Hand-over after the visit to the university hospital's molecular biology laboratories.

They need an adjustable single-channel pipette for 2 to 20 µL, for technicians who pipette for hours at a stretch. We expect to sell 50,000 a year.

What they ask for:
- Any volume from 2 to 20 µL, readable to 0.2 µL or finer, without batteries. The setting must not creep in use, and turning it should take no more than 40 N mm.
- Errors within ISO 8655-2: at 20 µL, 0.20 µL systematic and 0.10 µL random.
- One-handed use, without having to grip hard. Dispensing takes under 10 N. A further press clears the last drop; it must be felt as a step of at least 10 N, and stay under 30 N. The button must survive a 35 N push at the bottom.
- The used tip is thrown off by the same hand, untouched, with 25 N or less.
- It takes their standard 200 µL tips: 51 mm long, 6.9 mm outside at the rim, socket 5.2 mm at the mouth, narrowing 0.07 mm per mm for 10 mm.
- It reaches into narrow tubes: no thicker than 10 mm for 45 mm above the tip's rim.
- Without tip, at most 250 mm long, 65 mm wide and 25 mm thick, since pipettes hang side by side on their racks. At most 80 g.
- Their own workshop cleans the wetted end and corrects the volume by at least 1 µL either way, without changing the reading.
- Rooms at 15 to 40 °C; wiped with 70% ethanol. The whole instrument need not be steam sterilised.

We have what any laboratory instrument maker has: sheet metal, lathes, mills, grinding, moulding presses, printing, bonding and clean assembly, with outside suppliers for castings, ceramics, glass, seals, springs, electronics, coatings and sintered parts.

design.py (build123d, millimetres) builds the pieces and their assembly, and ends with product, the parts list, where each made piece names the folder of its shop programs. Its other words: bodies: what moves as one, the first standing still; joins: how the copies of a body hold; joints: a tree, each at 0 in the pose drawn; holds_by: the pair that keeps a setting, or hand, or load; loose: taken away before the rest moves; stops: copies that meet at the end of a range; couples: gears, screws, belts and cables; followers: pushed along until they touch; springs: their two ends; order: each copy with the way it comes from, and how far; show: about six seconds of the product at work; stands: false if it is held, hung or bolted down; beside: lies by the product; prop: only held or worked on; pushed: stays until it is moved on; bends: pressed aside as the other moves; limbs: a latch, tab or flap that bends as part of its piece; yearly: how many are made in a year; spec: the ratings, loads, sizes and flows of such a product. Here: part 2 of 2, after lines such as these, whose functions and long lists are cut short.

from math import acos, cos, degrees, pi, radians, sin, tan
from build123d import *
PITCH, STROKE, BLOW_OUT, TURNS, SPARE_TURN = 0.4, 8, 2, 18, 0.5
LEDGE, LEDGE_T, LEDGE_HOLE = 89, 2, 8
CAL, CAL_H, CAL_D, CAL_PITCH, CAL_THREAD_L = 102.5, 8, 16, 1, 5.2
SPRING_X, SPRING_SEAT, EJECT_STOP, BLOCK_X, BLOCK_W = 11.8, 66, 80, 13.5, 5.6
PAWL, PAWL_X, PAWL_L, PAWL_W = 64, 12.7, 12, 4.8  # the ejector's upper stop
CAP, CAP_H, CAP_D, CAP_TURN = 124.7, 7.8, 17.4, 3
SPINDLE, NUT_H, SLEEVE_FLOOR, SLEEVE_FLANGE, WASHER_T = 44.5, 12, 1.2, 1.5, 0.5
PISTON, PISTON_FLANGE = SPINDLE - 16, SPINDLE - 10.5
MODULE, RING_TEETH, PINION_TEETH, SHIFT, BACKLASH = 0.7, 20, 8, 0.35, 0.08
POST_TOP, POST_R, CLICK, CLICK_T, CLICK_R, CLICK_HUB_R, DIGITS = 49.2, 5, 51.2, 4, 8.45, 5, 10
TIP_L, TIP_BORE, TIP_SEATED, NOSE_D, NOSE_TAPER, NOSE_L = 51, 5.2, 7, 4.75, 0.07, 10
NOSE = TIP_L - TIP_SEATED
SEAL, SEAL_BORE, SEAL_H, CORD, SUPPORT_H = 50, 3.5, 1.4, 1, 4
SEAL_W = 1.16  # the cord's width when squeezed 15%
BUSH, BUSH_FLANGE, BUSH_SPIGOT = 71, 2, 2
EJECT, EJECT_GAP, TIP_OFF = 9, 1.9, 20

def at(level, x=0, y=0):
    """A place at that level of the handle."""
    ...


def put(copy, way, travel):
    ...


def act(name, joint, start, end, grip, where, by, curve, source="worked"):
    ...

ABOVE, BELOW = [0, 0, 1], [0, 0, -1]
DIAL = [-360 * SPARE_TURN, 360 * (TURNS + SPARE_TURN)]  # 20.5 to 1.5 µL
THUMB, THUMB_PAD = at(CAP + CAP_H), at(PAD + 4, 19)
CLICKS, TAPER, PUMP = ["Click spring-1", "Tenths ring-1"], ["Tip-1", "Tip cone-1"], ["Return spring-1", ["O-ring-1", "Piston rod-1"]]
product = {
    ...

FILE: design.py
    "stops": [
        {"joint": "plunger", "at": 0, "between": ["Travelling nut-1", "Handle-1"]},
        {"joint": "plunger", "at": STROKE + BLOW_OUT, "between": ["Stem-1", "Stop sleeve-1"]},  # they meet at the first stop and land on the ledge together
        {"joint": "blow-out", "at": BLOW_OUT, "between": ["Stop sleeve-1", "Handle-1"]},
        {"joint": "volume", "at": DIAL[0], "between": ["Spindle-1", "Travelling nut-1"]},
        {"joint": "volume", "at": DIAL[1], "between": ["Stem-1", "Travelling nut-1"]},
        {"joint": "eject", "at": 0, "between": ["pawl", "Handle-1"]},
        {"joint": "eject", "at": EJECT, "between": ["Ejector pusher-1", "Handle-1"]},
    ],
    "couples": [
        {"follows": "tenths", "drive": "volume", "ratio": 1, "between": ["Tenths ring-1", "Spindle-1"]},  # a sliding hexagon, no gear
        {"follows": "tens", "drive": "second carry", "ratio": PINION_TEETH / RING_TEETH, "between": ["Tens ring-1", "Pinion-2"]},
    ],
    "followers": [
        {"joint": "piston", "between": ["Piston head-1", "Spindle-1"], "toward": -1},
        {"joint": "blow-out", "between": ["Stop sleeve-1", "Stem-1", "Calibration nut-1"], "toward": -1},
        {"joint": "first carry", "between": ["Pinion-1", "Tenths ring-1"], "pushed": True},
        {"joint": "units", "between": ["Units ring-1", "Pinion-1"], "pushed": True},  # always in mesh, 8 to 20
        {"joint": "second carry", "between": ["Pinion-2", "Units ring-1"], "pushed": True},
        {"joint": "tip", "between": ["Tip-1", "Ejector collar-1"], "pushed": True},
    ],
    "bends": [CLICKS],
    "limbs": [
        {"name": "pawl", "of": "Ejector pusher-1", "box": [[PAWL_X - 0.2, -PAWL_W / 2 - 0.3, PAWL - PAWL_L], [16, PAWL_W / 2 + 0.3, PAWL + 0.3]], "at": at(PAWL - PAWL_L, 15.1), "axis": [0, 1, 0], "range": [0, 5]},
    ],
    "springs": [
        {"copy": "Return spring-1", "from": ["frame", [0, 0, NOSE + BUSH + BUSH_FLANGE]], "to": ["piston", at(PISTON_FLANGE)]},
        {"copy": "Blow-out spring-1", "from": ["frame", at(LEDGE + LEDGE_T)], "to": ["sleeve", at(CAL - SLEEVE_FLANGE)]},
        {"copy": "Seal spring-1", "from": ["frame", [0, 0, NOSE + SEAL + SEAL_W + SUPPORT_H]], "to": ["frame", [0, 0, NOSE + BUSH - BUSH_SPIGOT]]},
        {"copy": "Ejector spring-1", "from": ["frame", at(SPRING_SEAT, SPRING_X)], "to": ["ejector", at(EJECT_STOP + EJECT, SPRING_X)]},
    ],
    "order": [
        {"put": ["Handle-1"]},
        {"group": "screw", "steps": [{"put": ["Spindle-1"]}, put("Travelling nut-1", ABOVE, 30)]},
        put("@screw", BELOW, 110),
        put("Blow-out spring-1", ABOVE, 30),
        put("Stop sleeve-1", ABOVE, 30),
        {"group": "calibration", "steps": [{"put": ["Calibration nut-1"]}, put("Drag ring-1", ABOVE, 5)]},
        put("@calibration", ABOVE, 20),
        put("Stem-1", ABOVE, 25),
        put("Washer-1", ABOVE, 35),
        put("Screw-1", ABOVE, 40),
        put("Button cap-1", ABOVE, 10),
        {"group": "counter", "steps": [
            {"put": ["Axle-1"]}, put("Inner body-1", BELOW, 20),  # moulded over the axle, not pushed on
            put("Tens ring-1", ABOVE, 30), put("Pinion-2", ABOVE, 20), put("Units ring-1", ABOVE, 20),
            put("Pinion-1", ABOVE, 20), put("Tenths ring-1", ABOVE, 20), put("Click spring-1", ABOVE, 10)]},
        put("@counter", BELOW, 60),
        put("Retaining nut-1", BELOW, 15),
        put("Window-1", [0, -1, 0], 10),
        put("Hook cover-1", ABOVE, 15),
        {"group": "piston", "steps": [{"put": ["Piston rod-1"]}, put("Piston head-1", ABOVE, 20)]},  # moulded over the rod, not pushed on
        {"group": "pump", "steps": [
            {"put": ["Tip cone-1"]}, put("O-ring-1", ABOVE, 70), put("Seal support-1", ABOVE, 70), put("Seal spring-1", ABOVE, 70), put("Bush-1", ABOVE, 30),
            put("Return spring-1", ABOVE, 30), put("@piston", ABOVE, 105)]},
        put("@pump", BELOW, 50),
        put("Ejector spring-1", ABOVE, 80),
        put("Ejector pusher-1", ABOVE, 135),
        put("Ejector collar-1", BELOW, 95),
        put("Filter-1", BELOW, 10),
        put("Tip-1", BELOW, 20),
        put("Service key-1", ABOVE, 10),
    ],
    "show": [
        {"move": {"volume": 720}, "seconds": 1.2},
        {"move": {"volume": 0}, "seconds": 1},
        {"move": {"plunger": STROKE}, "seconds": 0.6},
        {"move": {"plunger": 0}, "seconds": 0.8},
        {"move": {"plunger": STROKE + BLOW_OUT}, "seconds": 0.9},
        {"move": {"plunger": 0}, "seconds": 0.5},
        {"move": {"eject": EJECT_GAP}, "seconds": 0.2},
        {"move": {"eject": EJECT, "tip": EJECT - EJECT_GAP}, "seconds": 0.4},
        {"move": {"eject": 0, "tip": TIP_OFF}, "seconds": 0.5},
    ],
    "spec": {
        "size": [58, None, 219],  # without the tip
        "mates": [["Tip cone-1", "tip cone 200"]],
        "wetted": ["Tip-1"],
        "meets": ["water", "ethanol"],
        "range_c": [15, 40],
        "flows": [{"of": "air", "bar": 0.02, "in": [0, 0, 0.5], "out": [0, 0, NOSE + SEAL - 6], "bore": 0.4}],
        "work": [{"drive": "plunger", "by": "finger", "out": "piston", "travel": STROKE + BLOW_OUT, "newtons": 1}],  # against the seal and the air
        "loads": [{"joint": "plunger", "newtons": 35}, {"joint": "eject", "newtons": 25}, {"on": "Tip cone-1", "newtons": 20, "way": ABOVE, "at": [0, 0, NOSE]}],
        "acts": [
            act("volume dial", "volume", 0, 360 / DIGITS, "Button cap-1", at(CAP + 3, CAP_D / 2 - 0.2), [CLICKS],
                [[0, 0], [0.2, 22], [2, 31], [6, 19], [9, 11], [27, 11], [31, -1], [34, -9], [36, -5]]),
            act("tip on", "tip", TIP_OFF, 0, "Tip-1", [0, -3.3, TIP_L - 5], [TAPER], [[TIP_OFF, 0], [0.6, 0], [0.3, 10], [0, 20]], "usual: 10 to 20 N"),
            act("plunger first stop", "plunger", 0, STROKE, "Button cap-1", THUMB, PUMP, [[0, 0], [0.05, 4.9], [STROKE, 7.4]], "worked, with the seal greased"),
            act("let the button rise to fill", "plunger", STROKE, 0, "Button cap-1", THUMB, PUMP, [[STROKE, -6.4], [0, -3.8]]),
            act("plunger blow-out", "plunger", STROKE - 0.3, STROKE + BLOW_OUT, "Button cap-1", THUMB, [*PUMP, "Blow-out spring-1"],
                [[STROKE - 0.3, 7.3], [STROKE, 7.4], [STROKE + 0.05, 23.3], [STROKE + BLOW_OUT, 26.8]]),
            act("tip eject", "eject", 0, EJECT, "Ejector pusher-1", THUMB_PAD, ["Ejector spring-1", TAPER],
                [[0, 0], [0.05, 2.1], [EJECT_GAP + 0.15, 2.6], [EJECT_GAP + 0.2, 20.5], [EJECT_GAP + 0.75, 2.8], [EJECT, 4.4]], "spring worked, peak usual: 10 to 25 N"),
        ],
    },
}
